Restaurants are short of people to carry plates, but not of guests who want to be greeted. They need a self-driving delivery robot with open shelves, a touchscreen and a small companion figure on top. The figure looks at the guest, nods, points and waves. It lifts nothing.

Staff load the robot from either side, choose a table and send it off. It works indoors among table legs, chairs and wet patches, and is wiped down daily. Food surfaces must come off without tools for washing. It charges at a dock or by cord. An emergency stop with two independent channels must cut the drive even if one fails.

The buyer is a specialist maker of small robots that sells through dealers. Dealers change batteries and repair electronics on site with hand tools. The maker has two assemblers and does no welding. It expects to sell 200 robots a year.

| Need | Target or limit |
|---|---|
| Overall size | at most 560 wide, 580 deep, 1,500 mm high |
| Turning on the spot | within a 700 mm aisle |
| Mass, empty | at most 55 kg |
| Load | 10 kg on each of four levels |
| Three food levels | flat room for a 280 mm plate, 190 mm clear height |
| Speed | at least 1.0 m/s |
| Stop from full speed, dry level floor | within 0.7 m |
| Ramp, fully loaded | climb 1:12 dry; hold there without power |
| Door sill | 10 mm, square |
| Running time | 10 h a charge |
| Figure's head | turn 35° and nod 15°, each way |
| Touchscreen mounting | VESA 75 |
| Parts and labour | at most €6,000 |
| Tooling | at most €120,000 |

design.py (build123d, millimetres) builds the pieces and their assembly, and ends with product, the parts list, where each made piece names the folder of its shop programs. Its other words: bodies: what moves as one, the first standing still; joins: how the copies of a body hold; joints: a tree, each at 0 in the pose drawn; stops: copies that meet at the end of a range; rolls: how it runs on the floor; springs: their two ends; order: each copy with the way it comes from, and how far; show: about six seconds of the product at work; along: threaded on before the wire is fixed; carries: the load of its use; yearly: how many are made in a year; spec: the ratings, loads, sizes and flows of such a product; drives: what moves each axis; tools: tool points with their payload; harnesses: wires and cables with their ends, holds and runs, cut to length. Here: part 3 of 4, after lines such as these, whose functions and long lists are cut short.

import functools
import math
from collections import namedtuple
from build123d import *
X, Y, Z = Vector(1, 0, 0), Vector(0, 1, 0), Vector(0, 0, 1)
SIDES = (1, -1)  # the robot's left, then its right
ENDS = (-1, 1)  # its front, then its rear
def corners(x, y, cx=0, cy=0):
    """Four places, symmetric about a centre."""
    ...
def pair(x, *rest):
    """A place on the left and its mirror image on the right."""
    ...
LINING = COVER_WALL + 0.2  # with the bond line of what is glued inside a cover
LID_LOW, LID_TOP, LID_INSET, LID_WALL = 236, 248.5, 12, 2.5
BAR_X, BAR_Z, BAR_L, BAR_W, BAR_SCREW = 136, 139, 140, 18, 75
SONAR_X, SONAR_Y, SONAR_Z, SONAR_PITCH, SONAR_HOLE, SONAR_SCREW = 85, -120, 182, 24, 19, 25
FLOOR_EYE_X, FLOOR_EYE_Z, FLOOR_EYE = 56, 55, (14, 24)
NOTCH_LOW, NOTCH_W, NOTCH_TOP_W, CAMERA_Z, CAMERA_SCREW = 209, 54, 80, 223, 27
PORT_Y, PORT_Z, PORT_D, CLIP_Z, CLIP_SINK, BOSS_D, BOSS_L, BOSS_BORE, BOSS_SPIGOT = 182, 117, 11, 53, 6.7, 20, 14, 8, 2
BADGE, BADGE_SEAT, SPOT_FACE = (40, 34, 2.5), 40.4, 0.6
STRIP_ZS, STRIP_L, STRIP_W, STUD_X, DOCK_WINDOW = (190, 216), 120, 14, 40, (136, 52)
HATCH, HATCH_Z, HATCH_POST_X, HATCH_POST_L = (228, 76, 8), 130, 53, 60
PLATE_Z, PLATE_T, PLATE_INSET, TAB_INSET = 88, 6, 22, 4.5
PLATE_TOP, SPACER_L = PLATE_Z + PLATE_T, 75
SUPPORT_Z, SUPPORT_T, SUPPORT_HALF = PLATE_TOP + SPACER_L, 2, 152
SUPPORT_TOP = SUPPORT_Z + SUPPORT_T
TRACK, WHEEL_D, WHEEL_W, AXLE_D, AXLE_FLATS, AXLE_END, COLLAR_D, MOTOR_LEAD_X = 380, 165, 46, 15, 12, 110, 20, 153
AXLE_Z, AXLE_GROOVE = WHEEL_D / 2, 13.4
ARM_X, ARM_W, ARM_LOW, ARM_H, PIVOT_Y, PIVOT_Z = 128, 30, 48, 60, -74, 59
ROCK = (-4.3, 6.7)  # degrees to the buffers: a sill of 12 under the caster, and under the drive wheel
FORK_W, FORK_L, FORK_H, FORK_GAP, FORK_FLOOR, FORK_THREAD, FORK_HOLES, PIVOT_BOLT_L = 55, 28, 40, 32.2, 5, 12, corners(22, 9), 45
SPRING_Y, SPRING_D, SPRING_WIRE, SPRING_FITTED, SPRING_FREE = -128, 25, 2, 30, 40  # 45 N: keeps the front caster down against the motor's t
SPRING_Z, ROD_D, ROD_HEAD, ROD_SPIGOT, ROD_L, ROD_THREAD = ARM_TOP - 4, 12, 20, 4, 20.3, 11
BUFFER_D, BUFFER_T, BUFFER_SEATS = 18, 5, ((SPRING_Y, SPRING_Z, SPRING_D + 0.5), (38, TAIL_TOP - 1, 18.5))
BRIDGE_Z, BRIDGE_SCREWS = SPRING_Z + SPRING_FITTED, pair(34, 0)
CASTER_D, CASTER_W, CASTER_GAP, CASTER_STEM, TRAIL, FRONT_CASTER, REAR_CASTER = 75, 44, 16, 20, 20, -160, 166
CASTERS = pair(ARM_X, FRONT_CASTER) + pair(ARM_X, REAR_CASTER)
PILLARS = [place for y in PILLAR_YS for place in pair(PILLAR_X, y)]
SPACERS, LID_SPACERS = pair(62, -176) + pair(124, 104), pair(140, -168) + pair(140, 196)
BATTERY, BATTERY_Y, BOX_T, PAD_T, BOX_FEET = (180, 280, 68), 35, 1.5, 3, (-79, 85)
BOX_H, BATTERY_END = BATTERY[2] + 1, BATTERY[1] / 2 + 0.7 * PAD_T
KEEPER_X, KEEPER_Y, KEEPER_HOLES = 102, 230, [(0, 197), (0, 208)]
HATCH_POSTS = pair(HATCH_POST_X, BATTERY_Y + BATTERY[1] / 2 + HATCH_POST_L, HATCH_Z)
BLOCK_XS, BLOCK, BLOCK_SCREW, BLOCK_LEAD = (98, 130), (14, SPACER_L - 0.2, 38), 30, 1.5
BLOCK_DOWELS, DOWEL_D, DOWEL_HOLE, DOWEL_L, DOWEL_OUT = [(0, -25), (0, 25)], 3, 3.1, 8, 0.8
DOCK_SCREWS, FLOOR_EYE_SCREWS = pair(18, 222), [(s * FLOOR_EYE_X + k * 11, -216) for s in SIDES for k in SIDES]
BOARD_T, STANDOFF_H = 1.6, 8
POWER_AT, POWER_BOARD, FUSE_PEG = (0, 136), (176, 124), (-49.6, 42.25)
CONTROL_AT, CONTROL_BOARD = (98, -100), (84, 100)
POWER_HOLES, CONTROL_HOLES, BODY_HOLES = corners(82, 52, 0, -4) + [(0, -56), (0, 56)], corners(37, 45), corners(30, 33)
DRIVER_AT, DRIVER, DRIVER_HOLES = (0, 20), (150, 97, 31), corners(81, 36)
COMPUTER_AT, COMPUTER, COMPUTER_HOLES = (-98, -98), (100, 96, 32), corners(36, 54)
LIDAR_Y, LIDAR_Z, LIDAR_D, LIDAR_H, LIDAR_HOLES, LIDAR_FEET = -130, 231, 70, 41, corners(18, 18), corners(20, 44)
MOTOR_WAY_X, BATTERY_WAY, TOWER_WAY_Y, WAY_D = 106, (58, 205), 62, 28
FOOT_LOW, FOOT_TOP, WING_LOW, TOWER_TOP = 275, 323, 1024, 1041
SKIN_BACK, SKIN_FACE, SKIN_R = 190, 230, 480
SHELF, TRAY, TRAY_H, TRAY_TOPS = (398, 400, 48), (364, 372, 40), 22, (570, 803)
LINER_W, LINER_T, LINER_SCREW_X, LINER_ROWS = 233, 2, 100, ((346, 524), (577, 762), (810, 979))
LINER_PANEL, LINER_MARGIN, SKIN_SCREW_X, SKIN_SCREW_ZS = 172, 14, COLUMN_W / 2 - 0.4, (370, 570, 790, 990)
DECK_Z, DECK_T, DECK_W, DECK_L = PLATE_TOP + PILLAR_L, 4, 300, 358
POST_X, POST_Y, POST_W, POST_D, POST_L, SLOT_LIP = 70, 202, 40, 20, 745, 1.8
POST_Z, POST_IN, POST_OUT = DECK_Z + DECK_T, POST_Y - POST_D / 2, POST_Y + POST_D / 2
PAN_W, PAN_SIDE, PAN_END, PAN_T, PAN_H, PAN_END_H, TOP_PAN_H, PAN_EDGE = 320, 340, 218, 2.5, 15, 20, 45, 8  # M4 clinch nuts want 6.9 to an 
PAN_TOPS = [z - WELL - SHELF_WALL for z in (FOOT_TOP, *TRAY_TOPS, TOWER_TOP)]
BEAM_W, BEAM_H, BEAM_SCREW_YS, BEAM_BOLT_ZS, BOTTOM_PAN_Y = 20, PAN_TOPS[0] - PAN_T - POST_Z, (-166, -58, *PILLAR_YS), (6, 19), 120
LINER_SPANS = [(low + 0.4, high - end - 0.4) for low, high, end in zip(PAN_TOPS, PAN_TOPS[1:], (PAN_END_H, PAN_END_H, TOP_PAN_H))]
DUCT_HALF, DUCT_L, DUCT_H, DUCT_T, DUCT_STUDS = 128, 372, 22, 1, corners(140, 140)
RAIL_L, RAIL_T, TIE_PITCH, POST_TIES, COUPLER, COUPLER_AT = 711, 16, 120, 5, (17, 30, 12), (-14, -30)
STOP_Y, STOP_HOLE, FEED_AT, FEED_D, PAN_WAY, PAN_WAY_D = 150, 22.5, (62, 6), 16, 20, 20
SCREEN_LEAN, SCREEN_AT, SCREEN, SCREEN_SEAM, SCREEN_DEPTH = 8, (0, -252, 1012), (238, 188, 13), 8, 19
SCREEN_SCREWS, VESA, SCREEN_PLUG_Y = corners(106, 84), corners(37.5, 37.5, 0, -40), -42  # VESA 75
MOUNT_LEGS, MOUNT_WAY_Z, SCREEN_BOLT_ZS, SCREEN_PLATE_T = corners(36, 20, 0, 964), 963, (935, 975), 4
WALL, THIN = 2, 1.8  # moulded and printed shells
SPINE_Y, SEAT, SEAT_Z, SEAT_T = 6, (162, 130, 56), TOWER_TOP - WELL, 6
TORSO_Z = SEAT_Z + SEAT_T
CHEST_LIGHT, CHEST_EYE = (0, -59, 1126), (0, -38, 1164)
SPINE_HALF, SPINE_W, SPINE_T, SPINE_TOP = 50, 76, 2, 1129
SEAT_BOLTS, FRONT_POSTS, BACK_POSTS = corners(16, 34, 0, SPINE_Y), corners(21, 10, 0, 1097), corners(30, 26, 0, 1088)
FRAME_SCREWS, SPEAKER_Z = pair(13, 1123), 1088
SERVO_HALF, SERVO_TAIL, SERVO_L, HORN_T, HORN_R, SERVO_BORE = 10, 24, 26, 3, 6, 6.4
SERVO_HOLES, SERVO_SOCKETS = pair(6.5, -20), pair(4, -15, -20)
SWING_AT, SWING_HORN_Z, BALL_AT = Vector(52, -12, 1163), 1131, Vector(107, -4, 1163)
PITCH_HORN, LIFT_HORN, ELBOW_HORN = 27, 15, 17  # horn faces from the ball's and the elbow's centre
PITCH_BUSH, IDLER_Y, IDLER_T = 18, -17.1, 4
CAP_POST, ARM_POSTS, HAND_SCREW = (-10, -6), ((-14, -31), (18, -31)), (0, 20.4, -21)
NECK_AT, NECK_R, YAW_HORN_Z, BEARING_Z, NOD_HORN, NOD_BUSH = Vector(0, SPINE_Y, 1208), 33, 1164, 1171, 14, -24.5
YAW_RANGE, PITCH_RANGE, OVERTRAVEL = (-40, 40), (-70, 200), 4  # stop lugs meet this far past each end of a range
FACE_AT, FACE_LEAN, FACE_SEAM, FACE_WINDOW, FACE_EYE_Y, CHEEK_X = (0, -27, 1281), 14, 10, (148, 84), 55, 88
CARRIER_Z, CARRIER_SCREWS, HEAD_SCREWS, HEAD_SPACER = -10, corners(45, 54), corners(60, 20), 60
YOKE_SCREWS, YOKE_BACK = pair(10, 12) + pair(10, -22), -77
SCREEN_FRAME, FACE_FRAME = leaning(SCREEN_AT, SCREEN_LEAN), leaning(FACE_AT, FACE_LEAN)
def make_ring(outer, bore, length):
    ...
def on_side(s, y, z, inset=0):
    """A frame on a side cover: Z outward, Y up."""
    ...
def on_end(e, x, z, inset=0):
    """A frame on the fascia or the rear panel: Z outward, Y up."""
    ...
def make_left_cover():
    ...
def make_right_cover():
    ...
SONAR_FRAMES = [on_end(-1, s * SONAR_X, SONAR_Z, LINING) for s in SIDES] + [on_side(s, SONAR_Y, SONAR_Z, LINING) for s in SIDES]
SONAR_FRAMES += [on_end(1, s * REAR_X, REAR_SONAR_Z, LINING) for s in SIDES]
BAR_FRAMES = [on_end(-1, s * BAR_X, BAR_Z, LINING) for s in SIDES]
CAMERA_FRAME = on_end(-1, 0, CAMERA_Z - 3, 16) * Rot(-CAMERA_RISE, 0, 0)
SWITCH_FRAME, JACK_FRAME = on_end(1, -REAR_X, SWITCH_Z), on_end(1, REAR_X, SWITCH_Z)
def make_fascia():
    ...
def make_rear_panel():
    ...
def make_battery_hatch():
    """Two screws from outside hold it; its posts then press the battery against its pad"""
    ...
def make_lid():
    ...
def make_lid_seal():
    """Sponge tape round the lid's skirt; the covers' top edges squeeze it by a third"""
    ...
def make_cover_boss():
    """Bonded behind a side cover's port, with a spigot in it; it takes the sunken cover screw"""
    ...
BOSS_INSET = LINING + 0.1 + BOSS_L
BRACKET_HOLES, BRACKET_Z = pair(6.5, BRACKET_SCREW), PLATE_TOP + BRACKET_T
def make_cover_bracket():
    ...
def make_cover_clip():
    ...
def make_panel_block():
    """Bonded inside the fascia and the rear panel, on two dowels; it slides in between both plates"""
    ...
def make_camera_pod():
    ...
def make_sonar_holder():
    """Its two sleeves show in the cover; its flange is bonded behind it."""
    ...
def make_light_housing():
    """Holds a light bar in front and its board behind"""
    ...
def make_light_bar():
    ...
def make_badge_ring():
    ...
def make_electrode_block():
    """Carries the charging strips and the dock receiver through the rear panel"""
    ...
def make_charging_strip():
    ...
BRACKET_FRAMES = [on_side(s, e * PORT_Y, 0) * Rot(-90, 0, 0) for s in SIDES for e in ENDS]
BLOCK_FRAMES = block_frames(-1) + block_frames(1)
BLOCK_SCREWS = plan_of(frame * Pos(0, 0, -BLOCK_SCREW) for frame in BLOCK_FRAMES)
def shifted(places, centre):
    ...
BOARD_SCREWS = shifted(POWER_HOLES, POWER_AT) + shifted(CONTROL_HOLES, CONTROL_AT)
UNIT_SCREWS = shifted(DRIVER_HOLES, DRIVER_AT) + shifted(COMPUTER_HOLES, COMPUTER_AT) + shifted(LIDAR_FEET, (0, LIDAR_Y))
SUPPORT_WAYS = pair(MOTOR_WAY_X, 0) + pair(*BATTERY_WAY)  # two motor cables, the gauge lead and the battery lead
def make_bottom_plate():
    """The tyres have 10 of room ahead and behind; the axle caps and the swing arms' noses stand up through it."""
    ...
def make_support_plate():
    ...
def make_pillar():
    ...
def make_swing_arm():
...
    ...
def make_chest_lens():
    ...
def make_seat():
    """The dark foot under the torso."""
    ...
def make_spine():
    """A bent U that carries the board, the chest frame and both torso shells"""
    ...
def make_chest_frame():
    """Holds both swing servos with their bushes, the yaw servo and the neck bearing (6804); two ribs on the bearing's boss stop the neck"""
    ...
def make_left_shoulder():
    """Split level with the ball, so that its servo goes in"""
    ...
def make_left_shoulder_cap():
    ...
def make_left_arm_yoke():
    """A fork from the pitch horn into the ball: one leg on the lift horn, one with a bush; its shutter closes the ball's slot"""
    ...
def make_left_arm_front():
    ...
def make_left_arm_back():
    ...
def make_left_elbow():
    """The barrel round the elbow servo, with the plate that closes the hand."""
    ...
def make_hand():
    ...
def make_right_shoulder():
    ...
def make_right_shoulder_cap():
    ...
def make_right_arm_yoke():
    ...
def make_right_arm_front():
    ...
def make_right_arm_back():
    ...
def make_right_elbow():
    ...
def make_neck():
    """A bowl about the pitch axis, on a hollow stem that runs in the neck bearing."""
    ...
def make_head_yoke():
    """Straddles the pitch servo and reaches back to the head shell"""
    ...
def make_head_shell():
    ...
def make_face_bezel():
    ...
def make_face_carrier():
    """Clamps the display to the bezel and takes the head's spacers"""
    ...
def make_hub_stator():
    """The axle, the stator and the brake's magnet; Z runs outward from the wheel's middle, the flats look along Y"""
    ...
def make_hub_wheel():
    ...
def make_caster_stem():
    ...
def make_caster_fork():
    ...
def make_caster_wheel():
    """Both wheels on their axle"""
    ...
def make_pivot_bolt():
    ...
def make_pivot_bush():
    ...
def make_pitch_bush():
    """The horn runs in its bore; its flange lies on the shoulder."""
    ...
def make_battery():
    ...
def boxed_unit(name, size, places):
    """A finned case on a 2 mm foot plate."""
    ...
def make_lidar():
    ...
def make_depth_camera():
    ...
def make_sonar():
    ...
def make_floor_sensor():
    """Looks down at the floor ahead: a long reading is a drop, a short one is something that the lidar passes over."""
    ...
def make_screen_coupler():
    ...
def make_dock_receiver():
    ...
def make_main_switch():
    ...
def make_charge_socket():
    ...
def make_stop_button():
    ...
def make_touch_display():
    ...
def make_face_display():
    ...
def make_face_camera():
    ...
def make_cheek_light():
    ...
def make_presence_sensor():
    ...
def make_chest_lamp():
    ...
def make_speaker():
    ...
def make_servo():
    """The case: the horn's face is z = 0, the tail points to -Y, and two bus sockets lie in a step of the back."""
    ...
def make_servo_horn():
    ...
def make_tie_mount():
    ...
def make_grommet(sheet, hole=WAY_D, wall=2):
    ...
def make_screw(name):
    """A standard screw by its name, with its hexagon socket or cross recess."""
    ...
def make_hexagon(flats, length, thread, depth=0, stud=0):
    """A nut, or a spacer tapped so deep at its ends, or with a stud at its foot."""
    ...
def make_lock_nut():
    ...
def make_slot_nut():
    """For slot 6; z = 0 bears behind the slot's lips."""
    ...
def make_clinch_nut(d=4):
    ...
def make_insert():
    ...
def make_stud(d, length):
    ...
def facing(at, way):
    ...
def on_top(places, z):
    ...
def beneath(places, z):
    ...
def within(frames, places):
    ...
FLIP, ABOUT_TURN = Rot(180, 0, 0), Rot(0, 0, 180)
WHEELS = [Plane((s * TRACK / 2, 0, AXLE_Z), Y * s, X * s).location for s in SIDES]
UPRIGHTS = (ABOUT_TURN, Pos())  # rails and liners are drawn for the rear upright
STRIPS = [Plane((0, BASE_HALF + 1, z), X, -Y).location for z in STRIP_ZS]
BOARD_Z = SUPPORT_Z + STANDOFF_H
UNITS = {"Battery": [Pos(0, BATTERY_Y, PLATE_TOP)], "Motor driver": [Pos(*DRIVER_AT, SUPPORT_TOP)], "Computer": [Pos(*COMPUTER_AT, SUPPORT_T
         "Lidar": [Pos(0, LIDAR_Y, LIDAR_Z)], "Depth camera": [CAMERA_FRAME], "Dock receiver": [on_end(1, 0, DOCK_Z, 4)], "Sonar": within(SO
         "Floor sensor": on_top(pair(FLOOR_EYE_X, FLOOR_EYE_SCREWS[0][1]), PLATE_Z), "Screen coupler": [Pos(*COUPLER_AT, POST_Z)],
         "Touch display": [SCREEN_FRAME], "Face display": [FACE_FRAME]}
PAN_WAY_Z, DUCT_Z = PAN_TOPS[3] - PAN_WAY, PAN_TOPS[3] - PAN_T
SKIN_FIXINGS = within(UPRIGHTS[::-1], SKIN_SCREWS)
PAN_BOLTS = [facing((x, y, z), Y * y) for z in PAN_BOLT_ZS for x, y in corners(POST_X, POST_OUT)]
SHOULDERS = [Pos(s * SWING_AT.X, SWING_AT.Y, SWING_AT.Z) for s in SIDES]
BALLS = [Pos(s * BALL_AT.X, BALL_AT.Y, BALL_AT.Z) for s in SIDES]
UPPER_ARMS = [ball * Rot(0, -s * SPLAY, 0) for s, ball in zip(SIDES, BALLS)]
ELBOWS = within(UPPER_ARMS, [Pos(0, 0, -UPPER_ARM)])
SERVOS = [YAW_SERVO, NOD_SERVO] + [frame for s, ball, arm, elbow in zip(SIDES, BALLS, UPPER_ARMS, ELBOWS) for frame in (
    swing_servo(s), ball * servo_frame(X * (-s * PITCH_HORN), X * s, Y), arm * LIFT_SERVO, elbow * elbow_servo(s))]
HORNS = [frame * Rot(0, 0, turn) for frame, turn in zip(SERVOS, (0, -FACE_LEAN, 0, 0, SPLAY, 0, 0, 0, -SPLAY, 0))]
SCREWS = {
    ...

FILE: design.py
    "Port screw": ("ISO7380 M3x6", [on_side(s, e * PORT_Y, PORT_Z, BOSS_INSET - 3) for s in SIDES for e in ENDS]),
    "Clip screw": ("ISO10642 M3x8", [on_side(s, e * PORT_Y, CLIP_Z) for s in SIDES for e in ENDS]),
    "Lower block screw": ("ISO7380 M4x12", beneath(BLOCK_SCREWS, PLATE_Z)),
    "Upper block screw": ("ISO7380 M4x8", on_top(BLOCK_SCREWS, SUPPORT_TOP)),
    "Unit screw": ("ISO7380 M3x6", on_top(UNIT_SCREWS, SUPPORT_TOP + 2)),
    "Lidar screw": ("ISO7380 M3x6", beneath(shifted(LIDAR_HOLES, (0, LIDAR_Y)), LIDAR_Z - 2)),
    "Board screw": ("ISO7380 M3x6", on_top(BOARD_SCREWS, BOARD_Z + BOARD_T) + on_top(shifted(BODY_HOLES, (0, SPINE_Y)), TORSO_Z + STANDOFF_H + BOARD_T)),
    "Sonar screw": ("TAPPING 2.2x6.5", within(UNITS["Sonar"], beneath(pair(SONAR_SCREW, 0), -1.6))),
    "Camera screw": ("TAPPING 2.2x6.5", within([CAMERA_FRAME], beneath(pair(CAMERA_SCREW, 0), -1.6))),
    "Light screw": ("TAPPING 2.2x6.5", within(BAR_FRAMES, beneath([(0, e * BAR_SCREW) for e in ENDS], -9 - BOARD_T))),
    "Lid screw": ("ISO7380 M4x8", on_top(LID_SPACERS, LID_TOP)),
    "Post screw": ("ISO7380 M5x16", beneath(POST_SCREWS, DECK_Z)),
    "Pan bolt": ("ISO4762 M4x25", PAN_BOLTS),
    "Beam screw": ("ISO7380 M5x16", beneath(BEAM_SCREWS, DECK_Z)),
    "Beam bolt": ("ISO4762 M5x35", [facing((x, y, POST_Z + z), Y * y) for z in BEAM_BOLT_ZS for x, y in corners(POST_X, POST_OUT)]),
    "Bottom pan screw": ("ISO10642 M3x8", on_top(corners(POST_X, BOTTOM_PAN_Y), PAN_TOPS[0])),
    "Skin screw": ("ISO10642 M3x35", SKIN_FIXINGS),
    "Liner screw": ("TAPPING 3.5x13", within(UPRIGHTS, [facing(at, -Y) for z in sum(LINER_ROWS, ()) for at in pair(LINER_SCREW_X, SKIN_BACK, z)])),
    "Screen plate bolt": ("ISO7380 M4x10", [facing((x, -POST_OUT - SCREEN_PLATE_T, z), -Y) for x, z in SCREEN_BOLTS]),
    "Mount screw": ("TAPPING 3.5x13", [facing((x, -POST_OUT, z), Y) for x, z in MOUNT_LEGS]),
    "VESA screw": ("ISO7380 M4x10", within([SCREEN_FRAME], beneath(VESA, -SCREEN_DEPTH - 4))),
    "Screen screw": ("TAPPING 2.2x6.5", within([SCREEN_FRAME], beneath(SCREEN_SCREWS, -SCREEN_SEAM - WALL))),
    "Seat bolt": ("ISO7380 M4x16", beneath(SEAT_BOLTS, PAN_TOPS[3] - PAN_T)),
    "Frame screw": ("TAPPING 2.9x9.5", [facing((x, SPINE_Y + e * SPINE_HALF, z), Y * e) for e in ENDS for x, z in FRAME_SCREWS]),
    "Chest screw": ("TAPPING 2.9x9.5", [facing((x, SPINE_Y - SPINE_HALF + SPINE_T, z), Y) for x, z in FRONT_POSTS]),
    "Back screw": ("ISO7045 M3x6", [facing((x, SPINE_Y + SPINE_HALF + WALL, z), Y) for x, z in BACK_POSTS]),
    "Servo screw": ("ISO4762 M2x6", [frame * place for k, frame in enumerate(SERVOS) for place in on_top(SERVO_HOLES, 0 if k in (0, 2, 6) else -0.5)]),
    "Horn screw": ("ISO7045 M2x5", within([HORNS[k] for k in (0, 2, 4, 5, 6, 8, 9)], on_top(pair(HORN_R, 0), 2.5))),
    "Nod screw": ("ISO7045 M2x8", within([HORNS[1]], on_top(pair(HORN_R, 0), 5.5))),
    "Arm yoke screw": ("ISO7045 M2x12", within([HORNS[3], HORNS[7]], on_top(pair(HORN_R, 0), 9.5))),
    "Shoulder screw": ("TAPPING 2.2x6.5", [frame * Pos(s * CAP_POST[0], CAP_POST[1], 2) for s, frame in zip(SIDES, SHOULDERS)]),
    "Arm screw": ("TAPPING 2.2x6.5", [frame * facing((s * x, 2, z), Y) for s, frame in zip(SIDES, UPPER_ARMS) for x, z in ARM_POSTS]),
    "Hand screw": ("TAPPING 2.2x6.5", within(ELBOWS, [facing(HAND_SCREW, Y)])),
    "Nod pivot screw": ("TAPPING 2.9x13", [facing(NECK_AT + X * (NOD_BUSH - 5), -X)]),
    "Head yoke screw": ("TAPPING 3.5x13", within([FACE_FRAME], on_top(YOKE_SCREWS, YOKE_BACK + 4))),
    "Carrier screw": ("TAPPING 2.9x9.5", within([FACE_FRAME], beneath(CARRIER_SCREWS, CARRIER_Z - 2))),
    "Head screw": ("ISO7045 M3x8", within([FACE_FRAME], beneath(HEAD_SCREWS, CARRIER_Z - 2 - HEAD_SPACER - WALL))),
}

# Adhesive tie mounts: the copy each sticks to, where, the way it looks, and the way its cable runs
TIES = {
    "left loom": ("Support plate-1", (108, -186, SUPPORT_TOP), Z, X),
    "cross loom": ("Support plate-1", (22, -200, SUPPORT_TOP), Z, -X),
    "right loom": ("Support plate-1", (-108, -186, SUPPORT_TOP), Z, -X),
    **{f"{side} fascia": ("Fascia-1", frame.position, -frame.z_axis.direction, -Z)
       for side, frame in zip(("left", "right"), (on_end(-1, s * FLOOR_EYE_X, 122, LINING) for s in SIDES))},
    "supply": ("Support plate-1", (-142, 40, SUPPORT_TOP), Z, Y),
    "link": ("Support plate-1", (142, 46, SUPPORT_TOP), Z, Y),
    **{name: ("Deck-1", (x, y, POST_Z), Z, Y) for name, x, y in (("feed deck 1", 14, -75), ("feed deck 2", 28, -150), ("screen deck", -28, -150))},
    "driver": ("Motor driver-1", (0, -16, SUPPORT_TOP + DRIVER[2]), Z, Y),
    "stop deck": ("Deck-1", (20, 166, POST_Z), Z, Y),
    **{f"{name} post {k}": (f"Post-{post}", (s * (POST_X - POST_W / 2), e * POST_Y, 260 + k * TIE_PITCH), X * -s, Z)
       for name, post, s, e in (("feed", 1, 1, -1), ("stop", 2, 1, 1), ("screen", 3, -1, -1)) for k in range(1, POST_TIES + 1)},
    "top pan": ("Top pan-1", (30, -90, PAN_TOPS[3] - PAN_T), -Z, Y),
    "stop top": ("Post-2", (POST_X - POST_W / 2, POST_Y, 945), -X, Z),
}


def copies(places, piece):
    return [place * piece for place in places]


def screws(name):
    return copies(SCREWS[name][1], make_screw(SCREWS[name][0]))


if __name__ == "__main__":
    assembly = Compound(children=[
        Pos(0, 0, PLATE_Z) * make_bottom_plate(),  # Bottom plate-1
        *copies(on_top(CASTERS, 0), make_caster_stem()),  # Caster stem
        *copies(on_top(CASTERS[2:], PLATE_TOP), make_lock_nut()),  # Caster nut
        *copies(on_top(CASTERS, 0), make_caster_fork()),  # Caster fork
        *copies(on_top(shifted(CASTERS, (0, TRAIL)), CASTER_D / 2), make_caster_wheel()),  # Caster wheel
        *copies([Pos(s * ARM_X, PIVOT_Y, PLATE_Z) * Rot(0, 0, 90 + 90 * s) * FLIP for s in SIDES], make_pivot_fork()),  # Pivot fork
        *copies(on_top(pair(ARM_X, 0), 0), make_swing_arm()),  # Swing arm
        *copies([facing((s * ARM_X + k * ARM_W / 2, PIVOT_Y, PIVOT_Z), X * k) for s in SIDES for k in SIDES], make_pivot_bush()),  # Pivot bush
        *copies([facing((s * (ARM_X + FORK_GAP / 2 - PIVOT_BOLT_L), PIVOT_Y, PIVOT_Z), X * -s) for s in SIDES], make_pivot_bolt()),  # Pivot bolt
        *copies(WHEELS, make_hub_stator()),  # Hub stator
        *copies(WHEELS, make_hub_wheel()),  # Hub wheel
        *copies(on_top(pair(ARM_X, 0), AXLE_Z + AXLE_FLATS / 2), make_axle_cap()),  # Axle cap
        *copies(on_top(pair(ARM_X, SPRING_Y), PLATE_TOP), make_spring_bridge()),  # Spring bridge
        *copies(beneath(pair(ARM_X, SPRING_Y), BRIDGE_Z), make_spring_rod()),  # Spring rod
        *copies(on_top(pair(ARM_X, SPRING_Y), SPRING_Z), make_spring()),  # Spring

        *copies([Pos(s * ARM_X, y, z) for s in SIDES for y, z, _ in BUFFER_SEATS], make_buffer()),  # Buffer
        *copies(on_top(PILLARS, PLATE_TOP), make_pillar()),  # Pillar
        *copies(on_top(SPACERS, PLATE_TOP), make_hexagon(10, SPACER_L, 5, 12)),  # Spacer
        UNITS["Battery"][0] * make_battery(),  # Battery-1
        UNITS["Battery"][0] * Pos(0, PAD_T - BATTERY_END, BOX_H - 11) * Rot(90, 0, 0) * make_battery_pad(),  # Battery pad-1
        UNITS["Battery"][0] * make_battery_box(),  # Battery box-1
        *copies(on_top(pair(KEEPER_X, 0), PLATE_TOP), make_battery_keeper()),  # Battery keeper
        Pos() * make_battery_hatch(),  # Battery hatch-1
        *copies([facing(at, -Y) for at in HATCH_POSTS], make_insert()),  # Hatch insert
        *copies([facing(at, -Y) for at in HATCH_POSTS], make_hexagon(8, HATCH_POST_L, 4, 10, 6)),  # Hatch post
        Pos() * make_electrode_block(),  # Electrode block-1
        UNITS["Dock receiver"][0] * make_dock_receiver(),  # Dock receiver-1
        *copies(STRIPS, make_charging_strip()),  # Charging strip
        *copies(within(STRIPS, on_top(pair(STUD_X, 0), 0)), make_stud(4, 15)),  # Strip stud
        *copies(within(STRIPS, on_top(pair(STUD_X, 0), 5)) + within(STRIPS, [Pos(STUD_X, 0, 9)]), make_hexagon(7, 3.2, 4)),  # Strip nut
        *copies(UNITS["Floor sensor"], make_floor_sensor()),  # Floor sensor
        *copies([Pos(0, 0, BRACKET_Z) * frame for frame in BRACKET_FRAMES], make_cover_bracket()),  # Cover bracket
        *copies([Pos(0, 0, BRACKET_Z) * frame for frame in BRACKET_FRAMES], make_cover_clip()),  # Cover clip
        Pos(0, 0, SUPPORT_Z) * make_support_plate(),  # Support plate-1
        *copies(on_top(SUPPORT_WAYS, SUPPORT_Z), make_grommet(SUPPORT_T)),  # Grommet
        *copies(on_top(BOARD_SCREWS, SUPPORT_Z) + on_top(shifted(BODY_HOLES, (0, SPINE_Y)), TORSO_Z), make_ring(4.2, 3, STANDOFF_H)),  # Standoff
        *copies(beneath(UNIT_SCREWS, SUPPORT_Z), make_clinch_nut(3)),  # Unit nut
        *copies(beneath(LID_SPACERS, SUPPORT_Z), make_clinch_nut()),  # Lid nut
        *copies(beneath(DOCK_SCREWS, SUPPORT_Z), make_clinch_nut()),  # Electrode nut
        Pos(*POWER_AT, BOARD_Z) * make_power_board(),  # Power board-1
        Pos(*CONTROL_AT, BOARD_Z) * make_controller_board(),  # Controller board-1
        UNITS["Motor driver"][0] * boxed_unit("Motor driver", DRIVER, DRIVER_HOLES),  # Motor driver-1
        UNITS["Computer"][0] * boxed_unit("Computer", COMPUTER, COMPUTER_HOLES),  # Computer-1
        Pos(0, LIDAR_Y, SUPPORT_TOP) * make_lidar_bracket(),  # Lidar bracket-1
        UNITS["Lidar"][0] * make_lidar(),  # Lidar-1
        *copies([Plane(at, along.cross(way), way).location for _, at, way, along in TIES.values()], make_tie_mount()),  # Tie mount
        Pos() * make_fascia(),  # Fascia-1
        Pos() * make_rear_panel(),  # Rear panel-1
        *copies(BLOCK_FRAMES, make_panel_block()),  # Panel block
        *copies(beneath(BLOCK_SCREWS, PLATE_TOP) + on_top(BLOCK_SCREWS, PLATE_TOP + BLOCK[1]), make_insert()),  # Block insert
        *copies(within(BLOCK_FRAMES, on_top(BLOCK_DOWELS, DOWEL_OUT - DOWEL_L)), make_stud(DOWEL_D, DOWEL_L)),  # Block dowel
        Pos() * make_camera_pod(),  # Camera pod-1
        CAMERA_FRAME * make_depth_camera(),  # Depth camera-1
        on_end(-1, 0, SONAR_Z, SPOT_FACE) * make_badge_ring(),  # Badge ring-1
        *copies(SONAR_FRAMES, make_sonar_holder()),  # Sonar holder
        *copies(UNITS["Sonar"], make_sonar()),  # Sonar
        *copies(BAR_FRAMES, make_light_housing()),  # Light housing
        *copies(within(BAR_FRAMES, [Pos(0, 0, -2)]), make_light_bar()),  # Light bar
        *copies(within(BAR_FRAMES, [Pos(0, 0, -9 - BOARD_T)]), make_light_board()),  # Light board
        SWITCH_FRAME * make_main_switch(),  # Main switch-1
        JACK_FRAME * make_charge_socket(),  # Charge socket-1
        JACK_FRAME * Pos(0, 0, -LINING - 4) * make_hexagon(13, 4, 8),  # Socket nut-1
        Pos() * make_left_cover(),  # Left cover-1
        Pos() * make_right_cover(),  # Right cover-1
        *copies([on_side(s, e * PORT_Y, PORT_Z, BOSS_INSET) for s in SIDES for e in ENDS], make_cover_boss()),  # Cover boss
        *copies(on_top(LID_SPACERS, SUPPORT_TOP), make_hexagon(8, LID_TOP - LID_WALL - SUPPORT_TOP, 4, 10, 6)),  # Lid spacer
        Pos() * make_lid(),  # Lid-1
        Pos() * make_lid_seal(),  # Lid seal-1
        Pos(0, LIDAR_Y, LID_TOP - LID_WALL) * make_grommet(LID_WALL, LIDAR_D + 4, 2.3),  # Lidar grommet-1

        Pos(0, 0, DECK_Z) * make_deck(),  # Deck-1
        Pos(0, TOWER_WAY_Y, DECK_Z) * make_grommet(DECK_T),  # Deck grommet-1
        UNITS["Screen coupler"][0] * make_screen_coupler(),  # Screen coupler-1
        *copies(on_top(corners(POST_X, POST_Y), POST_Z), make_post()),  # Post
        *copies(on_top(pair(POST_X, 0), POST_Z), make_deck_beam()),  # Deck beam
        *copies(within(SKIN_FIXINGS, [Pos(0, 0, POST_X + POST_W / 2 - SLOT_LIP - SKIN_SCREW_X)]), make_slot_nut()),  # Slot nut
        Pos(0, 0, PAN_TOPS[0]) * make_bottom_pan(),  # Bottom pan-1
        *copies([Pos(0, 0, z) for z in PAN_TOPS[1:3]], make_shelf_pan()),  # Shelf pan
        Pos(0, 0, PAN_TOPS[3]) * make_top_pan(),  # Top pan-1
        *copies([facing((0, e * POST_IN, PAN_WAY_Z), Y * -e) for e in ENDS], make_grommet(PAN_T, PAN_WAY_D)),  # Pan grommet
        *copies(within(PAN_BOLTS, beneath([(0, 0)], -POST_D - PAN_T)), make_clinch_nut()),  # Pan nut
        *copies(beneath(DUCT_STUDS, PAN_TOPS[3]), make_stud(4, 8)),  # Cover stud
        Pos(0, 0, DUCT_Z) * FLIP * make_cable_cover(),  # Cable cover-1
        *copies(beneath(DUCT_STUDS, DUCT_Z - DUCT_T), make_hexagon(7, 3.2, 4)),  # Cover nut
        Pos(0, 0, FOOT_TOP) * make_bottom_shelf(),  # Bottom shelf-1
        *copies([Pos(0, 0, z) for z in TRAY_TOPS], make_tray()),  # Tray
        Pos(0, 0, TOWER_TOP) * make_top_shelf(),  # Top shelf-1
        Pos(0, STOP_Y, SEAT_Z) * make_stop_button(),  # Stop button-1
        Pos(0, STOP_Y, PAN_TOPS[3] - PAN_T - 4) * make_hexagon(27, 4, 22),  # Stop button nut-1
        Pos() * make_front_skin(),  # Front skin-1
        ABOUT_TURN * make_rear_skin(),  # Rear skin-1
        *copies(within(UPRIGHTS, [Pos(0, 0, POST_Z)]), make_left_rail()),  # Left rail
        *copies(within(UPRIGHTS, [Pos(0, 0, POST_Z)]), make_right_rail()),  # Right rail
        *copies(within(UPRIGHTS, [Pos(0, POST_IN, LINER_SPANS[0][0]) * Rot(90, 0, 0)]), make_lower_liner()),  # Lower liner
        *copies(within(UPRIGHTS, [Pos(0, POST_IN, LINER_SPANS[1][0]) * Rot(90, 0, 0)]), make_middle_liner()),  # Middle liner
        *copies(within(UPRIGHTS, [Pos(0, POST_IN, LINER_SPANS[2][0]) * Rot(90, 0, 0)]), make_upper_liner()),  # Upper liner
        Pos(0, -POST_OUT, 0) * Rot(90, 0, 0) * make_screen_plate(),  # Screen plate-1
        Pos() * make_screen_mount(),  # Screen mount-1
        SCREEN_FRAME * make_screen_back(),  # Screen back-1
        *copies(within([SCREEN_FRAME], beneath(VESA, -SCREEN_DEPTH)), make_insert()),  # Insert
        SCREEN_FRAME * make_touch_display(),  # Touch display-1
        SCREEN_FRAME * make_screen_bezel(),  # Screen bezel-1

        Pos(0, 0, SEAT_Z) * make_seat(),  # Seat-1
        Pos(0, 0, TORSO_Z) * make_spine(),  # Spine-1
        *copies(on_top(SEAT_BOLTS, TORSO_Z + SPINE_T), make_clinch_nut()),  # Spine nut
        *copies([facing((x, SPINE_Y + SPINE_HALF - SPINE_T, z), -Y) for x, z in BACK_POSTS], make_clinch_nut(3)),  # Back nut
        Pos(0, SPINE_Y, TORSO_Z + STANDOFF_H) * make_body_board(),  # Body board-1
        facing((0, SPINE_Y + SPINE_HALF, SPEAKER_Z), Y) * make_speaker(),  # Speaker-1
        Pos() * make_chest_frame(),  # Chest frame-1
        *copies(SERVOS, make_servo()),  # Servo
        *copies(HORNS, make_servo_horn()),  # Servo horn
        *copies(on_top(pair(SWING_AT.X, SWING_AT.Y), SWING_HORN_Z), make_ring(23, 20.05, 5)),  # Swing bush
        Pos(0, SPINE_Y, BEARING_Z) * make_ring(32, 24.4, 7),  # Neck bearing outer-1
        Pos(0, SPINE_Y, BEARING_Z) * make_ring(23.8, 20, 7),  # Neck bearing inner-1
        Pos() * make_torso_front(),  # Torso front-1
        Pos() * make_torso_back(),  # Torso back-1
        facing(Vector(CHEST_LIGHT) + Y * 10, -Y) * make_chest_lens(),  # Chest lens-1
        facing(Vector(CHEST_LIGHT) + Y * 11, -Y) * make_chest_lamp(),  # Chest lamp-1
        facing(CHEST_EYE, -Y) * make_presence_sensor(),  # Presence sensor-1
        SHOULDERS[0] * make_left_shoulder(),  # Left shoulder-1
        SHOULDERS[1] * make_right_shoulder(),  # Right shoulder-1
        SHOULDERS[0] * make_left_shoulder_cap(),  # Left shoulder cap-1
        SHOULDERS[1] * make_right_shoulder_cap(),  # Right shoulder cap-1
        BALLS[0] * make_left_arm_yoke(),  # Left arm yoke-1
        BALLS[1] * make_right_arm_yoke(),  # Right arm yoke-1
        *copies([SERVOS[3], SERVOS[7]], make_pitch_bush()),  # Pitch bush
        *copies(within(BALLS, [facing(Y * IDLER_Y, -Y)]), make_ring(8, 6.03, IDLER_T)),  # Lift bush
        UPPER_ARMS[0] * make_left_arm_front(),  # Left arm front-1
        UPPER_ARMS[1] * make_right_arm_front(),  # Right arm front-1
        UPPER_ARMS[0] * make_left_arm_back(),  # Left arm back-1
        UPPER_ARMS[1] * make_right_arm_back(),  # Right arm back-1
        ELBOWS[0] * make_left_elbow(),  # Left elbow-1
        ELBOWS[1] * make_right_elbow(),  # Right elbow-1
        *copies([frame * facing(X * (s * ELBOW_HORN), X * s) for s, frame in zip(SIDES, ELBOWS)], make_ring(8, 6.03, 4)),  # Elbow bush
        *copies(ELBOWS, make_hand()),  # Hand
        Pos(NECK_AT) * make_neck(),  # Neck-1
        facing(NECK_AT + X * NOD_BUSH, -X) * make_ring(6, 3.2, 5),  # Nod bush-1
        FACE_FRAME * make_head_yoke(),  # Head yoke-1
        FACE_FRAME * make_head_shell(),  # Head shell-1
        FACE_FRAME * make_face_bezel(),  # Face bezel-1
        FACE_FRAME * make_face_display(),  # Face display-1
        FACE_FRAME * Pos(0, FACE_EYE_Y, -WALL) * make_face_camera(),  # Face camera-1
        *copies(within([FACE_FRAME], on_top(pair(CHEEK_X, 0), -WALL)), make_cheek_light()),  # Cheek light
        FACE_FRAME * Pos(0, 0, CARRIER_Z - 2) * make_face_carrier(),  # Face carrier-1
        *copies(within([FACE_FRAME], beneath(HEAD_SCREWS, CARRIER_Z - 2)), make_hexagon(5.5, HEAD_SPACER, 3, 8)),  # Head spacer
        *copies(within([FACE_FRAME], beneath(HEAD_SCREWS, CARRIER_Z)), make_stud(3, 8)),  # Carrier stud

        *screws("Fork screw"),  # Fork screw
        *screws("Axle screw"),  # Axle screw
        *screws("Rod screw"),  # Rod screw
        *screws("Bridge screw"),  # Bridge screw
        *screws("Pillar screw"),  # Pillar screw
        *screws("Spacer screw"),  # Spacer screw
        *screws("Box screw"),  # Box screw
        *screws("Keeper screw"),  # Keeper screw
        *screws("Hatch screw"),  # Hatch screw
        *screws("Electrode screw"),  # Electrode screw
        *screws("Floor sensor screw"),  # Floor sensor screw
        *screws("Bracket screw"),  # Bracket screw
        *screws("Port screw"),  # Port screw
        *screws("Clip screw"),  # Clip screw
        *screws("Lower block screw"),  # Lower block screw
        *screws("Upper block screw"),  # Upper block screw
        *screws("Unit screw"),  # Unit screw
        *screws("Lidar screw"),  # Lidar screw
        *screws("Board screw"),  # Board screw
        *screws("Sonar screw"),  # Sonar screw
        *screws("Camera screw"),  # Camera screw
        *screws("Light screw"),  # Light screw
        *screws("Lid screw"),  # Lid screw
        *screws("Post screw"),  # Post screw
        *screws("Pan bolt"),  # Pan bolt
        *screws("Beam screw"),  # Beam screw
        *screws("Beam bolt"),  # Beam bolt
        *screws("Bottom pan screw"),  # Bottom pan screw
        *screws("Skin screw"),  # Skin screw
        *screws("Liner screw"),  # Liner screw
        *screws("Screen plate bolt"),  # Screen plate bolt
        *screws("Mount screw"),  # Mount screw
        *screws("VESA screw"),  # VESA screw
        *screws("Screen screw"),  # Screen screw
        *screws("Seat bolt"),  # Seat bolt
        *screws("Frame screw"),  # Frame screw
        *screws("Chest screw"),  # Chest screw
        *screws("Back screw"),  # Back screw
        *screws("Servo screw"),  # Servo screw
        *screws("Horn screw"),  # Horn screw
        *screws("Nod screw"),  # Nod screw
        *screws("Arm yoke screw"),  # Arm yoke screw
        *screws("Shoulder screw"),  # Shoulder screw
        *screws("Arm screw"),  # Arm screw
        *screws("Hand screw"),  # Hand screw
        *screws("Nod pivot screw"),  # Nod pivot screw
        *screws("Head yoke screw"),  # Head yoke screw
        *screws("Carrier screw"),  # Carrier screw
        *screws("Head screw"),  # Head screw
    ])


# ---------------------------------------------------------------- Pieces

def some(name, first, last=None):
    """The copies first to last of a piece, or 1 to first."""
    return [f"{name}-{k}" for k in (range(first, last + 1) if last else range(1, first + 1))]


def thread(male, d, pitch, start, end):
    return {"male": male, "d": d, "pitch": pitch, "from": list(start), "to": list(end)}


def bought(name, material, finish, grams, *threads):
    return {"bought": name, "material": material, "finish": finish, "grams": grams, **({"threads": list(threads)} if threads else {})}


WHITE, BLACK, GREY = "white plastic", "black plastic", "#2c2e31 plastic"
HANDED = ("Left", "Right")
MADE = [
    ("mild steel S235", "zinc steel", "Bottom plate", "Support plate", "Deck", "Axle cap", "Cover bracket", "Cover clip", "Battery keeper", "Screen plate", "Spring bridge"),
    ("steel DC01", "black paint", "Battery box"),
    ("aluminium 5052-H32", "black paint", "Bottom pan", "Shelf pan", "Top pan", "Cable cover"),
    ("free-cutting steel 11SMnPb30", "zinc steel", "Pillar", "Spring rod"),
    ("spring steel", "blackened steel", "Spring"),
    ("aluminium 6061-T6", "aluminium", "Swing arm", "Pivot fork", "Deck beam", "Badge ring"),
    ("aluminium 6063-T6", "aluminium", "Post"),
    ("aluminium 5052-H32", "aluminium", "Lidar bracket", "Spine", "Face carrier"),
    ("brass C260", "nickel", "Charging strip"),
    ("rubber NR", "black rubber", "Buffer"),
    ("foam", "black foam", "Battery pad"),
    ("ABS", WHITE, "Left cover", "Right cover", "Front skin", "Rear skin", "Left rail", "Right rail", "Torso front", "Torso back", "Head shell"),
    ("ABS", BLACK, "Fascia", "Rear panel", "Lid", "Cover boss", "Panel block", "Screen bezel", "Screen back", "Face bezel", "Seat"),
    ("ABS", GREY, "Bottom shelf", "Tray", "Top shelf"),
    ("ABS", "#c9cfd2 plastic", "Lower liner", "Middle liner", "Upper liner"),
    ("acrylic", "#cfe0ff plastic", "Light bar", "Chest lens"),
    ("PA12", BLACK, "Camera pod", "Light housing", "Electrode block", "Battery hatch", "Screen mount", "Chest frame", "Head yoke"),
    ("PA12", "#b4b6b8 plastic", "Sonar holder"),
    ("PA12", "white paint", "Neck", "Hand", *(f"{hand} {part}" for hand in HANDED for part in ("shoulder", "shoulder cap", "arm yoke", "arm front", "arm back", "elbow"))),
    ("FR4", "green", "Power board", "Controller board", "Light board", "Body board"),
]
pieces = {name: {"folder": name.lower().replace(" ", "_"), "material": material, "finish": finish} for material, finish, *names in MADE for name in names}
pieces |= {name: {"bought": standard} for name, (standard, _) in SCREWS.items()}
for name in ("Lid screw", "Hatch screw", "Port screw", "Seat bolt"):
    pieces[name]["finish"] = "blackened steel"
for name in ("Skin screw", "Clip screw"):
    pieces[name]["finish"] = "zinc steel"

HUB = "6.5-inch brushless hub motor 24 V 150 W, 6 N m, with tyre, Hall sensors, 4096-count encoder and spring-applied brake 6 N m"
CASTER = "twin-wheel swivel castor 75 mm, soft polyurethane tread, 50 kg, stem M10 x 20"
SERVO = "serial-bus servo 12 V, 288:1, 1 N m at 0.88 A, hollow output on two bearings, magnetic encoder, brass M2 inserts"
pieces |= {
    "Hub stator": bought(HUB, "steel", "steel", 1900),
    "Hub wheel": bought(HUB, "aluminium", "black rubber", 1500),
    "Caster stem": bought(CASTER, "steel", "zinc steel", 43, thread(True, 10, 1.5, (0, 0, PLATE_Z), (0, 0, PLATE_Z + CASTER_STEM))),
    "Caster fork": bought(CASTER, "PA6-GF30", BLACK, 45),
    "Caster wheel": bought(CASTER, "PA6", BLACK, 110),
    "Pivot bolt": bought("ISO 7379 shoulder screw 10 x 45, M8", "steel", "blackened steel", 43, thread(True, 8, 1.25, (0, 0, -PIVOT_BOLT_L), (0, 0, -PIVOT_BOLT_L - 13))),
    "Pivot bush": bought("flanged plain bush 10 x 12 x 10", "sintered bronze", "brass", 3),
    "Spacer": bought("hexagon spacer M5 x 75, female both ends", "steel", "zinc steel", 47, thread(False, 5, 0.8, (0, 0, 0), (0, 0, 12)), thread(False, 5, 0.8, (0, 0, SPACER_L), (0, 0, SPACER_L - 12))),
    "Lid spacer": bought("hexagon spacer M4 x 75, male-female", "steel", "zinc steel", 31, thread(True, 4, 0.7, (0, 0, 0), (0, 0, -6)), thread(False, 4, 0.7, (0, 0, 75), (0, 0, 65))),
    "Hatch post": bought("hexagon spacer M4 x 60, male-female", "steel", "zinc steel", 25, thread(True, 4, 0.7, (0, 0, 0), (0, 0, -6))),
    "Head spacer": bought("hexagon spacer M3 x 60, female both ends", "aluminium", "aluminium", 4, thread(False, 3, 0.5, (0, 0, 0), (0, 0, 8)), thread(False, 3, 0.5, (0, 0, 60), (0, 0, 52))),
    "Battery": bought("LiFePO4 battery pack 25.6 V 25 Ah with protection board (BMS), thermistor, charge gauge on CAN and handle", "PVC", "#2a78c8 plastic", 6000),
    "Motor driver": bought("two-channel brushless servo driver 24 V, 15 A peak a channel, brake outputs, CAN", "aluminium", "black paint", 420),
    "Computer": bought("fanless navigation computer 12 V 12 W with Wi-Fi", "aluminium", "aluminium", 380),
    "Lidar": bought("2D lidar sensor 5 V 2 W, 25 m", "PC", BLACK, 190, *(thread(False, 3, 0.5, (x, y, 0), (x, y, 6)) for x, y in LIDAR_HOLES)),
    "Depth camera": bought("depth camera module, USB, 5 V 1.5 W", "PC", BLACK, 20),
    "Sonar": bought("ultrasonic range sensor 5 V 0.1 W", "PC", BLACK, 9),
    "Floor sensor": bought("infrared range sensor 5 V 0.2 W", "PC", "#55585c plastic", 6),
    "Dock receiver": bought("infrared beacon receiver 3.3 V", "PC", BLACK, 2),
    "Screen coupler": bought("USB-C coupler, socket to socket, 3 A", "PC", BLACK, 5),
    "Main switch": bought("round snap-in rocker switch 20 mm, 30 V DC 10 A", "PA6", BLACK, 6),
    "Charge socket": {"bought": "JACK 5.5x2.1"},
    "Socket nut": {"bought": "ISO4035 M8x1"},
    "Stop button": bought("emergency stop button 22 mm, short body, twist release, 2 NC, 30 V 2 A", "PA6", "#c0281e plastic", 35, thread(True, 22, 1, (0, 0, 0), (0, 0, -12))),
    "Stop button nut": bought("panel nut M22 x 1", "PA6", BLACK, 2, thread(False, 22, 1, (0, 0, 0), (0, 0, 4))),
    "Strip stud": {"bought": "STUD M4x15"},
    "Strip nut": {"bought": "ISO4032 M4"},
    "Carrier stud": {"bought": "STUD M3x8"},
    "Caster nut": {"bought": "ISO7040 M10"},
    "Cover stud": {"bought": "STUD M4x8"},
    "Cover nut": {"bought": "ISO4032 M4", "finish": "blackened steel"},
    "Slot nut": bought("T-slot nut M3, slot 6, with spring ball", "steel", "zinc steel", 3, thread(False, 3, 0.5, (0, 0, 1), (0, 0, -3.2))),
    "Standoff": {"bought": "STANDOFF M3x8"},
    **{name: {"bought": "INSERT M4x6"} for name in ("Insert", "Block insert", "Hatch insert")},
    "Block dowel": {"bought": "ISO2338 3x8"},
    **{name: {"bought": "CLINCH M4"} for name in ("Pan nut", "Electrode nut", "Spine nut", "Lid nut")},
    **{name: {"bought": "CLINCH M3"} for name in ("Unit nut", "Back nut")},
    "Grommet": bought("rubber grommet for a 28 hole in 2 mm sheet", "rubber", "black rubber", 3),
    "Deck grommet": bought("rubber grommet for a 28 hole in 4 mm sheet", "rubber", "black rubber", 3),
    "Pan grommet": bought("rubber grommet for a 20 hole in 2.5 mm sheet", "rubber", "black rubber", 2),
    "Lidar grommet": bought("rubber grommet for a 74 hole in 2.5 mm sheet", "rubber EPDM", "black rubber", 8),
    "Lid seal": bought("self-adhesive closed-cell EPDM sponge tape 8 x 2.5", "foam", "black foam", 5),
    "Tie mount": bought("self-adhesive cable tie mount 13 x 13", "PA6", BLACK, 0.4),
    "Touch display": bought("10-inch touch display module with camera and presence sensor, USB-C, 5 V 6 W", "glass", "#14508c plastic", 520),
    "Face display": bought("7-inch display module with cover glass, computer, microphones and touch, 12 V 6 W", "glass", "#14171a plastic", 240),
    "Face camera": bought("camera module, USB, 5 V 0.5 W, with lead", "PC", BLACK, 2),
    "Cheek light": bought("LED light bar module 5 V 0.2 W, with lead", "PC", "#3f7fd0 plastic", 2),
    "Presence sensor": bought("miniature PIR sensor module 3.3 V on a round board, with lead", "FR4", "#b4b6b8 plastic", 1),
    "Chest lamp": bought("blue LED 5 mm, 20 mA, with lead", "acrylic", "#3f7fd0 plastic", 0.3),
    "Speaker": bought("loudspeaker 32 mm, 8 ohm 2 W", "steel", BLACK, 22),
    "Servo": bought(SERVO, "PA6-GF30", BLACK, 21, *(thread(False, 2, 0.4, (x, y, -HORN_T), (x, y, -HORN_T - 5)) for x, y in SERVO_HOLES)),
    "Servo horn": bought(SERVO, "aluminium", "aluminium", 3, *(thread(False, 2, 0.4, (x, y, 0), (x, y, 0.1 - HORN_T)) for x, y in pair(HORN_R, 0))),
    "Swing bush": bought("steel-backed plain bush 20 x 23 x 5", "steel", "steel", 4),
    "Pitch bush": bought("steel-backed flanged plain bush 16 x 18 x 3", "steel", "steel", 1.6),
    "Lift bush": bought("steel-backed plain bush 6 x 8 x 4", "steel", "steel", 0.7),
    "Elbow bush": bought("plain bush 6 x 8 x 4", "acetal (POM)", WHITE, 0.1),
    "Nod bush": bought("spacer bush 3.2 x 6 x 5", "brass", "brass", 0.8),
    "Neck bearing outer": {"bought": "BEARING 6804"},
    "Neck bearing inner": {"bought": "BEARING 6804"},
}

# ---------------------------------------------------------------- Bodies, joints and drives

PANS = some("Shelf pan", 2) + ["Top pan-1"]
COVERS = ("Fascia-1", "Fascia-1", "Left cover-1", "Right cover-1", "Rear panel-1", "Rear panel-1")
joins = [
    *([f"Pivot bush-{k + 1}", f"Swing arm-{k // 2 + 1}", "press"] for k in range(4)),
    *([f"Block dowel-{k + 1}", f"Panel block-{k // 2 + 1}", "glue"] for k in range(8)),
    *([f"Buffer-{k + 1}", f"Swing arm-{k // 2 + 1}", "glue"] for k in range(4)),
    ["Bottom shelf-1", "Bottom pan-1", "rests"], *([f"Tray-{k}", f"Shelf pan-{k}", "rests"] for k in (1, 2)),
    # Studs, standoffs and nuts are self-clinching: the sheet flows into a groove under their knurl
    *([f"Strip stud-{k + 1}", f"Charging strip-{k // 2 + 1}", "press"] for k in range(4)),
    *([f"Standoff-{k + 1}", "Support plate-1" if k < 10 else "Spine-1", "press"] for k in range(14)),
    *([f"Pan nut-{k + 1}", PANS[min(k // 4, 2)], "press"] for k in range(16)),
    *([stud, "Top pan-1", "press"] for stud in some("Cover stud", 4)),
    *([nut, "Spine-1", "press"] for nut in some("Spine nut", 4) + some("Back nut", 4)),
    *([stud, "Face carrier-1", "press"] for stud in some("Carrier stud", 4)),
    *([nut, "Support plate-1", "press"] for nut in some("Unit nut", 12) + some("Lid nut", 4) + some("Electrode nut", 2)),
    # Knurled inserts are melted in
    *([insert, "Screen back-1", "press"] for insert in some("Insert", 4)),
    *([f"Block insert-{k + 1}", f"Panel block-{k % 4 + 1}", "press"] for k in range(8)),
    *([insert, "Battery hatch-1", "press"] for insert in some("Hatch insert", 2)),
    # Printed seats scatter too much for a press fit: these rings are bedded in epoxy
    *([bush, "Chest frame-1", "glue"] for bush in some("Swing bush", 2)),
    *([f"{bush} bush-{k}", f"{hand} {seat}-1", "glue"] for k, hand in enumerate(HANDED, 1) for bush, seat in (("Pitch", "shoulder"), ("Lift", "arm yoke"))),
    ["Neck bearing outer-1", "Chest frame-1", "glue"], ["Neck bearing inner-1", "Neck-1", "glue"],
    ["Main switch-1", "Rear panel-1", "snap"], ["Screen coupler-1", "Deck-1", "glue"],
    *([f"Tie mount-{k}", tie[0], "glue"] for k, tie in enumerate(TIES.values(), 1)),
    *([f"Panel block-{k + 1}", "Fascia-1" if k < 2 else "Rear panel-1", "glue"] for k in range(4)),
    *([f"Cover boss-{k + 1}", COVERS[2 + k // 2], "glue"] for k in range(4)),
    *([f"Sonar holder-{k + 1}", COVERS[k], "glue"] for k in range(6)),
    *([name, "Fascia-1", "glue"] for name in ("Camera pod-1", "Badge ring-1", *some("Light housing", 2))),
    *([f"Light bar-{k}", f"Light housing-{k}", "glue"] for k in (1, 2)),
    *([f"{hand} rail-{k}", skin, "glue"] for hand in HANDED for k, skin in ((1, "Front skin-1"), (2, "Rear skin-1"))),
    *([name, "Face bezel-1", "glue"] for name in ("Face camera-1", *some("Cheek light", 2))),
    ["Chest lens-1", "Torso front-1", "glue"], ["Presence sensor-1", "Torso front-1", "glue"], ["Chest lamp-1", "Chest lens-1", "glue"],
    ["Speaker-1", "Spine-1", "glue"], ["Battery pad-1", "Battery box-1", "glue"], ["Dock receiver-1", "Electrode block-1", "glue"], ["Lid seal-1", "Lid-1", "glue"],
]

bodies, joints, drives, stops, springs = {"frame": ["Bottom plate-1"]}, [], [], [], []


def hinge(name, on, moves, members, at, axis, span=None, **more):
    bodies[moves] = members
    joints.append({"name": name, "type": "hinge", "on": on, "moves": moves, "at": list(at), "axis": list(axis), **({"range": list(span)} if span else {}), **more})


def servo_joint(name, on, moves, members, servo, axis, span, rated, speed, **more):
    hinge(name, on, moves, members, SERVOS[servo - 1].position, axis, span, **more)
    drives.append({"joint": name, "by": [f"Servo-{servo}", f"Servo horn-{servo}"], "rated": rated, "peak": 1, "speed": speed})


def two(name, k):
    """The k-th pair of copies."""
    return some(name, 2 * k - 1, 2 * k)


def servo_case(k):
    return [f"Servo-{k}", *two("Servo screw", k)]

for k, (s, hand) in enumerate(zip(SIDES, HANDED), 1):
    side = hand.lower()
    hinge(f"{side} suspension", "frame", f"{side} swing arm",
          [f"Swing arm-{k}", f"Hub stator-{k}", f"Axle cap-{k}", f"Caster stem-{k}", *two("Axle screw", k), *two("Pivot bush", k), *two("Buffer", k)], (s * ARM_X, PIVOT_Y, PIVOT_Z), X, ROCK)
    hinge(f"{side} wheel", f"{side} swing arm", f"{side} wheel", [f"Hub wheel-{k}"], (s * TRACK / 2, 0, AXLE_Z), X)
    drives.append({"joint": f"{side} wheel", "by": [f"Hub stator-{k}", f"Hub wheel-{k}"], "rated": 6, "peak": 12, "speed": 840, "brake": True})
    stops += [{"joint": f"{side} suspension", "at": at, "between": [buffer, other]} for at, buffer, other in zip(ROCK, two("Buffer", k), (f"Spring rod-{k}", "Bottom plate-1"))]
    springs.append({"copy": f"Spring-{k}", "from": [f"{side} swing arm", [s * ARM_X, SPRING_Y, SPRING_Z]], "to": ["frame", [s * ARM_X, SPRING_Y, BRIDGE_Z]]})
for k, ((x, y), carrier) in enumerate(zip(CASTERS, ("left swing arm", "right swing arm", "frame", "frame")), 1):
    hinge(f"caster {k} swivel", carrier, f"caster {k} fork", [f"Caster fork-{k}"], (x, y, CASTER_D), Z)
    hinge(f"caster {k} wheel", f"caster {k} fork", f"caster {k} wheel", [f"Caster wheel-{k}"], (x, y + TRAIL, CASTER_D / 2), X)

servo_joint("neck yaw", "frame", "neck", ["Neck-1", "Servo horn-1", *two("Horn screw", 1), "Neck bearing inner-1", *servo_case(2), "Nod bush-1", "Nod pivot screw-1"], 1, Z, YAW_RANGE, 0.5, 90)
servo_joint("neck pitch", "neck", "head", ["Head yoke-1", "Servo horn-2", *some("Nod screw", 2), "Head shell-1", *some("Head yoke screw", 4), "Face bezel-1", "Face display-1",
                                          "Face camera-1", *some("Cheek light", 2), "Face carrier-1", *some("Carrier screw", 4), *some("Carrier stud", 4),
                                          *some("Head spacer", 4), *some("Head screw", 4)], 2, X, (-20, 20), 0.6, 60)
for k, (s, hand) in enumerate(zip(SIDES, HANDED), 1):
    side, servo, horn = hand.lower(), 4 * k - 1, 3 * k - 1
    spread = {f"{side} shoulder lift": 25}  # the controller spreads the arm before it passes the belly or the head
    servo_joint(f"{side} shoulder swing", "frame", f"{side} shoulder",
                [f"{hand} shoulder-1", f"{hand} shoulder cap-1", f"Shoulder screw-{k}", f"Pitch bush-{k}", f"Servo horn-{servo}", *two("Horn screw", horn), *servo_case(servo + 1)],
                servo, Z * -s, (-5, 85), 0.5, 120, after=spread)
    servo_joint(f"{side} shoulder pitch", f"{side} shoulder", f"{side} arm yoke",
                [f"{hand} arm yoke-1", f"Lift bush-{k}", *some("Servo horn", servo + 1, servo + 2), *two("Arm yoke screw", k), *two("Horn screw", horn + 1)],
                servo + 1, -X, PITCH_RANGE, 0.6, 120, after=spread)
    servo_joint(f"{side} shoulder lift", f"{side} arm yoke", f"{side} upper arm",
                [f"{hand} arm front-1", f"{hand} arm back-1", *two("Arm screw", k), *servo_case(servo + 2), f"Servo horn-{servo + 3}", *two("Horn screw", horn + 2), f"Elbow bush-{k}"],
                servo + 2, Y * -s, (-1, 102), 0.5, 120)
    servo_joint(f"{side} elbow", f"{side} upper arm", f"{side} forearm",
                [f"{hand} elbow-1", f"Hand-{k}", f"Hand screw-{k}", *servo_case(servo + 3)], servo + 3, -ELBOWS[k - 1].x_axis.direction, (0, 80), 0.3, 120)


# ---------------------------------------------------------------- Order of assembly

def put(names, way=None, travel=40):
    step = {"put": [names] if isinstance(names, str) else list(names)}
    return [step | {"from": list(way), "travel": travel} if way is not None else step]


def led(names, *moves):
    """Brought in by several straight moves, given from its place outward."""
    return [put(names)[0] | {"path": [list(move) for move in moves]}]


def fasten(name, first=1, last=None):
    """Screws go in along their own axes; those that are parallel share a step."""
    standard, places = SCREWS[name]
    ways = {}
    for k in range(first, (last or len(places)) + 1):
        ways.setdefault(tuple(round(v, 5) for v in places[k - 1].z_axis.direction), []).append(f"{name}-{k}")
    return [step for way, names in ways.items() for step in put(names, way, float(standard.rpartition("x")[2]) + 2)]


def fasten_in_bay(name):
    """Screws that come in through the open side of the top bay."""
    return led(some(name, len(SCREWS[name][1])), outward(SCREWS[name][1][0]) * 50, X * 300)


def group(name, *steps):
    return [{"group": name, "steps": sum(steps, [])}]


def outward(frame):
    return frame.z_axis.direction


def mounts_on(host):
    return [step for k, tie in enumerate(TIES.values(), 1) if tie[0] == host for step in put(f"Tie mount-{k}", tie[2], 10)]


def servo_unit(k):
    return [f"Servo-{k}", f"Servo horn-{k}"]


def fasten_pair(name, k):
    return fasten(name, 2 * k - 1, 2 * k)


def sonar_steps(k):
    inward = -outward(SONAR_FRAMES[k - 1])
    return put(f"Sonar holder-{k}", inward) + put(f"Sonar-{k}", inward) + fasten_pair("Sonar screw", k)


def light_steps(k):
    out = outward(BAR_FRAMES[k - 1])
    return put(f"Light housing-{k}", -out) + put(f"Light bar-{k}", out) + put(f"Light board-{k}", -out) + fasten_pair("Light screw", k)


def caster(k):
    return [f"Caster {part}-{k}" for part in ("stem", "fork", "wheel")]


def block_steps(k):
    return put(f"@block {k}", -outward(BLOCK_FRAMES[k - 1]))


order = put("Bottom plate-1") + put(some("Pillar", 4), Z, 100) + fasten("Pillar screw", 1, 4) + put(some("Spacer", 4), Z, 100) + fasten("Spacer screw", 1, 4)
for k, s in enumerate(SIDES, 1):
    order += group(f"drive unit {k}", put(f"Swing arm-{k}"), put(f"Pivot bush-{2 * k - 1}", X), put(f"Pivot bush-{2 * k}", -X), put(two("Buffer", k), Z, 50), put(caster(k), -Z, 70),
                   put([f"Hub stator-{k}", f"Hub wheel-{k}"], X * s), put(f"Axle cap-{k}", Z, 90), fasten_pair("Axle screw", k),
                   put(f"Pivot fork-{k}", Z, 130), put(f"Pivot bolt-{k}", X * -s, 70))
    order += put(f"@drive unit {k}", -Z, 170) + fasten("Fork screw", 4 * k - 3, 4 * k)
    order += group(f"spring unit {k}", put(f"Spring bridge-{k}"), put(f"Spring rod-{k}", -Z, 50), fasten("Rod screw", k, k))
    order += put(f"Spring-{k}", Z, 200) + put(f"@spring unit {k}", Z, 200) + fasten_pair("Bridge screw", k)
order += group("battery box", put("Battery box-1"), led("Battery pad-1", Y * 5, Z * -80)) + put("@battery box", Z, 200) + fasten("Box screw")
order += put(some("Battery keeper", 2), Z, 200) + fasten("Keeper screw") + put(some("Floor sensor", 2), -Z) + fasten("Floor sensor screw")
order += put(some("Cover clip", 4), Z, 60) + put(some("Cover bracket", 4), Z) + fasten("Bracket screw")
order += group("support", put("Support plate-1"), put(some("Standoff", 10) + some("Unit nut", 12) + some("Lid nut", 4) + some("Electrode nut", 2), -Z),
               put(some("Grommet", 4), Z), mounts_on("Support plate-1"))
order += put("@support", Z, 130) + fasten("Spacer screw", 5, 8) + put(some("Lid spacer", 4), Z)
for k in (1, 2):
    order += group(f"strip {k}", put(f"Charging strip-{k}"), put(two("Strip stud", k), Y))
order += group("electrodes", put("Electrode block-1"), put("@strip 1", Y), put("@strip 2", Y), put(some("Strip nut", 4), -Y), put(some("Strip nut", 5, 6), -Y), put("Dock receiver-1", -Y, 50))
order += put("@electrodes", Z, 100) + fasten("Electrode screw")
order += put(["Power board-1", "Controller board-1"], Z) + fasten("Board screw", 1, 10) + put(["Motor driver-1", "Computer-1"], Z) + fasten("Unit screw", 1, 8) + mounts_on("Motor driver-1")
order += group("lidar", put("Lidar bracket-1"), put("Lidar-1", Z), fasten("Lidar screw")) + put("@lidar", Z) + fasten("Unit screw", 9, 12)
for k in range(1, 5):
    order += group(f"block {k}", put(f"Panel block-{k}"), put(f"Block insert-{k}", -Z), put(f"Block insert-{k + 4}", Z), put(two("Block dowel", k), outward(BLOCK_FRAMES[k - 1])))
order += group("fascia", put("Fascia-1"), block_steps(1), block_steps(2), put("Camera pod-1", Y), put("Depth camera-1", -outward(CAMERA_FRAME)), fasten("Camera screw"),
               sonar_steps(1), sonar_steps(2), light_steps(1), light_steps(2), mounts_on("Fascia-1"), put("Badge ring-1", -Y))
order += group("rear panel", put("Rear panel-1"), block_steps(3), block_steps(4), put("Main switch-1", outward(SWITCH_FRAME)), put("Charge socket-1", outward(JACK_FRAME)),
               put("Socket nut-1", -outward(JACK_FRAME)), sonar_steps(5), sonar_steps(6))
order += put("@fascia", -Y, 70) + put("@rear panel", Y, 70) + fasten("Lower block screw") + fasten("Upper block screw")
for k, s in enumerate(SIDES, 1):
    order += put(caster(k + 2), -Z, 110) + led(f"Caster nut-{k}", Z * 36, X * (s * 130))
order += group("lid", put("Lid-1"), put("Lid seal-1", Z, 50), put("Lidar grommet-1", Z, 50)) + put("@lid", Z, 60) + fasten("Lid screw")

order += group("tower", put("Deck-1"), put(["Deck grommet-1", "Screen coupler-1"], Z), put(some("Deck beam", 2), Z), put(some("Post", 4), Z), fasten("Beam bolt"), fasten("Beam screw"), fasten("Post screw"),
               put(some("Slot nut", 16), Z, POST_L), *(mounts_on(host) for host in ("Deck-1", *some("Post", 3))))
order += put("@tower", Z) + fasten("Pillar screw", 5, 8) + put("Screen plate-1", -Y) + fasten("Screen plate bolt")
for k, carrier in enumerate(PANS, 1):
    first, last = 4 * k - 3, 4 * k + 4 * (carrier == "Top pan-1")
    nuts = some("Pan nut", first, last)
    more = put(some("Cover stud", 4), Z) + put("Pan grommet-1", Y, 10) + put("Pan grommet-2", -Y, 10) if carrier == "Top pan-1" else []
    order += group(f"pan {k}", put(carrier), put(nuts[::2], Y, 10), put(nuts[1::2], -Y, 10), more, mounts_on(carrier))
    order += put(f"@pan {k}", Z, TOWER_TOP + 60 - PAN_TOPS[k]) + fasten("Pan bolt", first, last)
order += put("Top shelf-1", Z, 60) + put("Stop button-1", Z) + put("Stop button nut-1", -Z, 20)

order += group("spine", put("Spine-1"), put(some("Spine nut", 4), Z), put(some("Back nut", 4), -Y, 10), put(some("Standoff", 11, 14), -Z),
               put("Body board-1", Z, 100), fasten("Board screw", 11, 14), put("Speaker-1", Y))
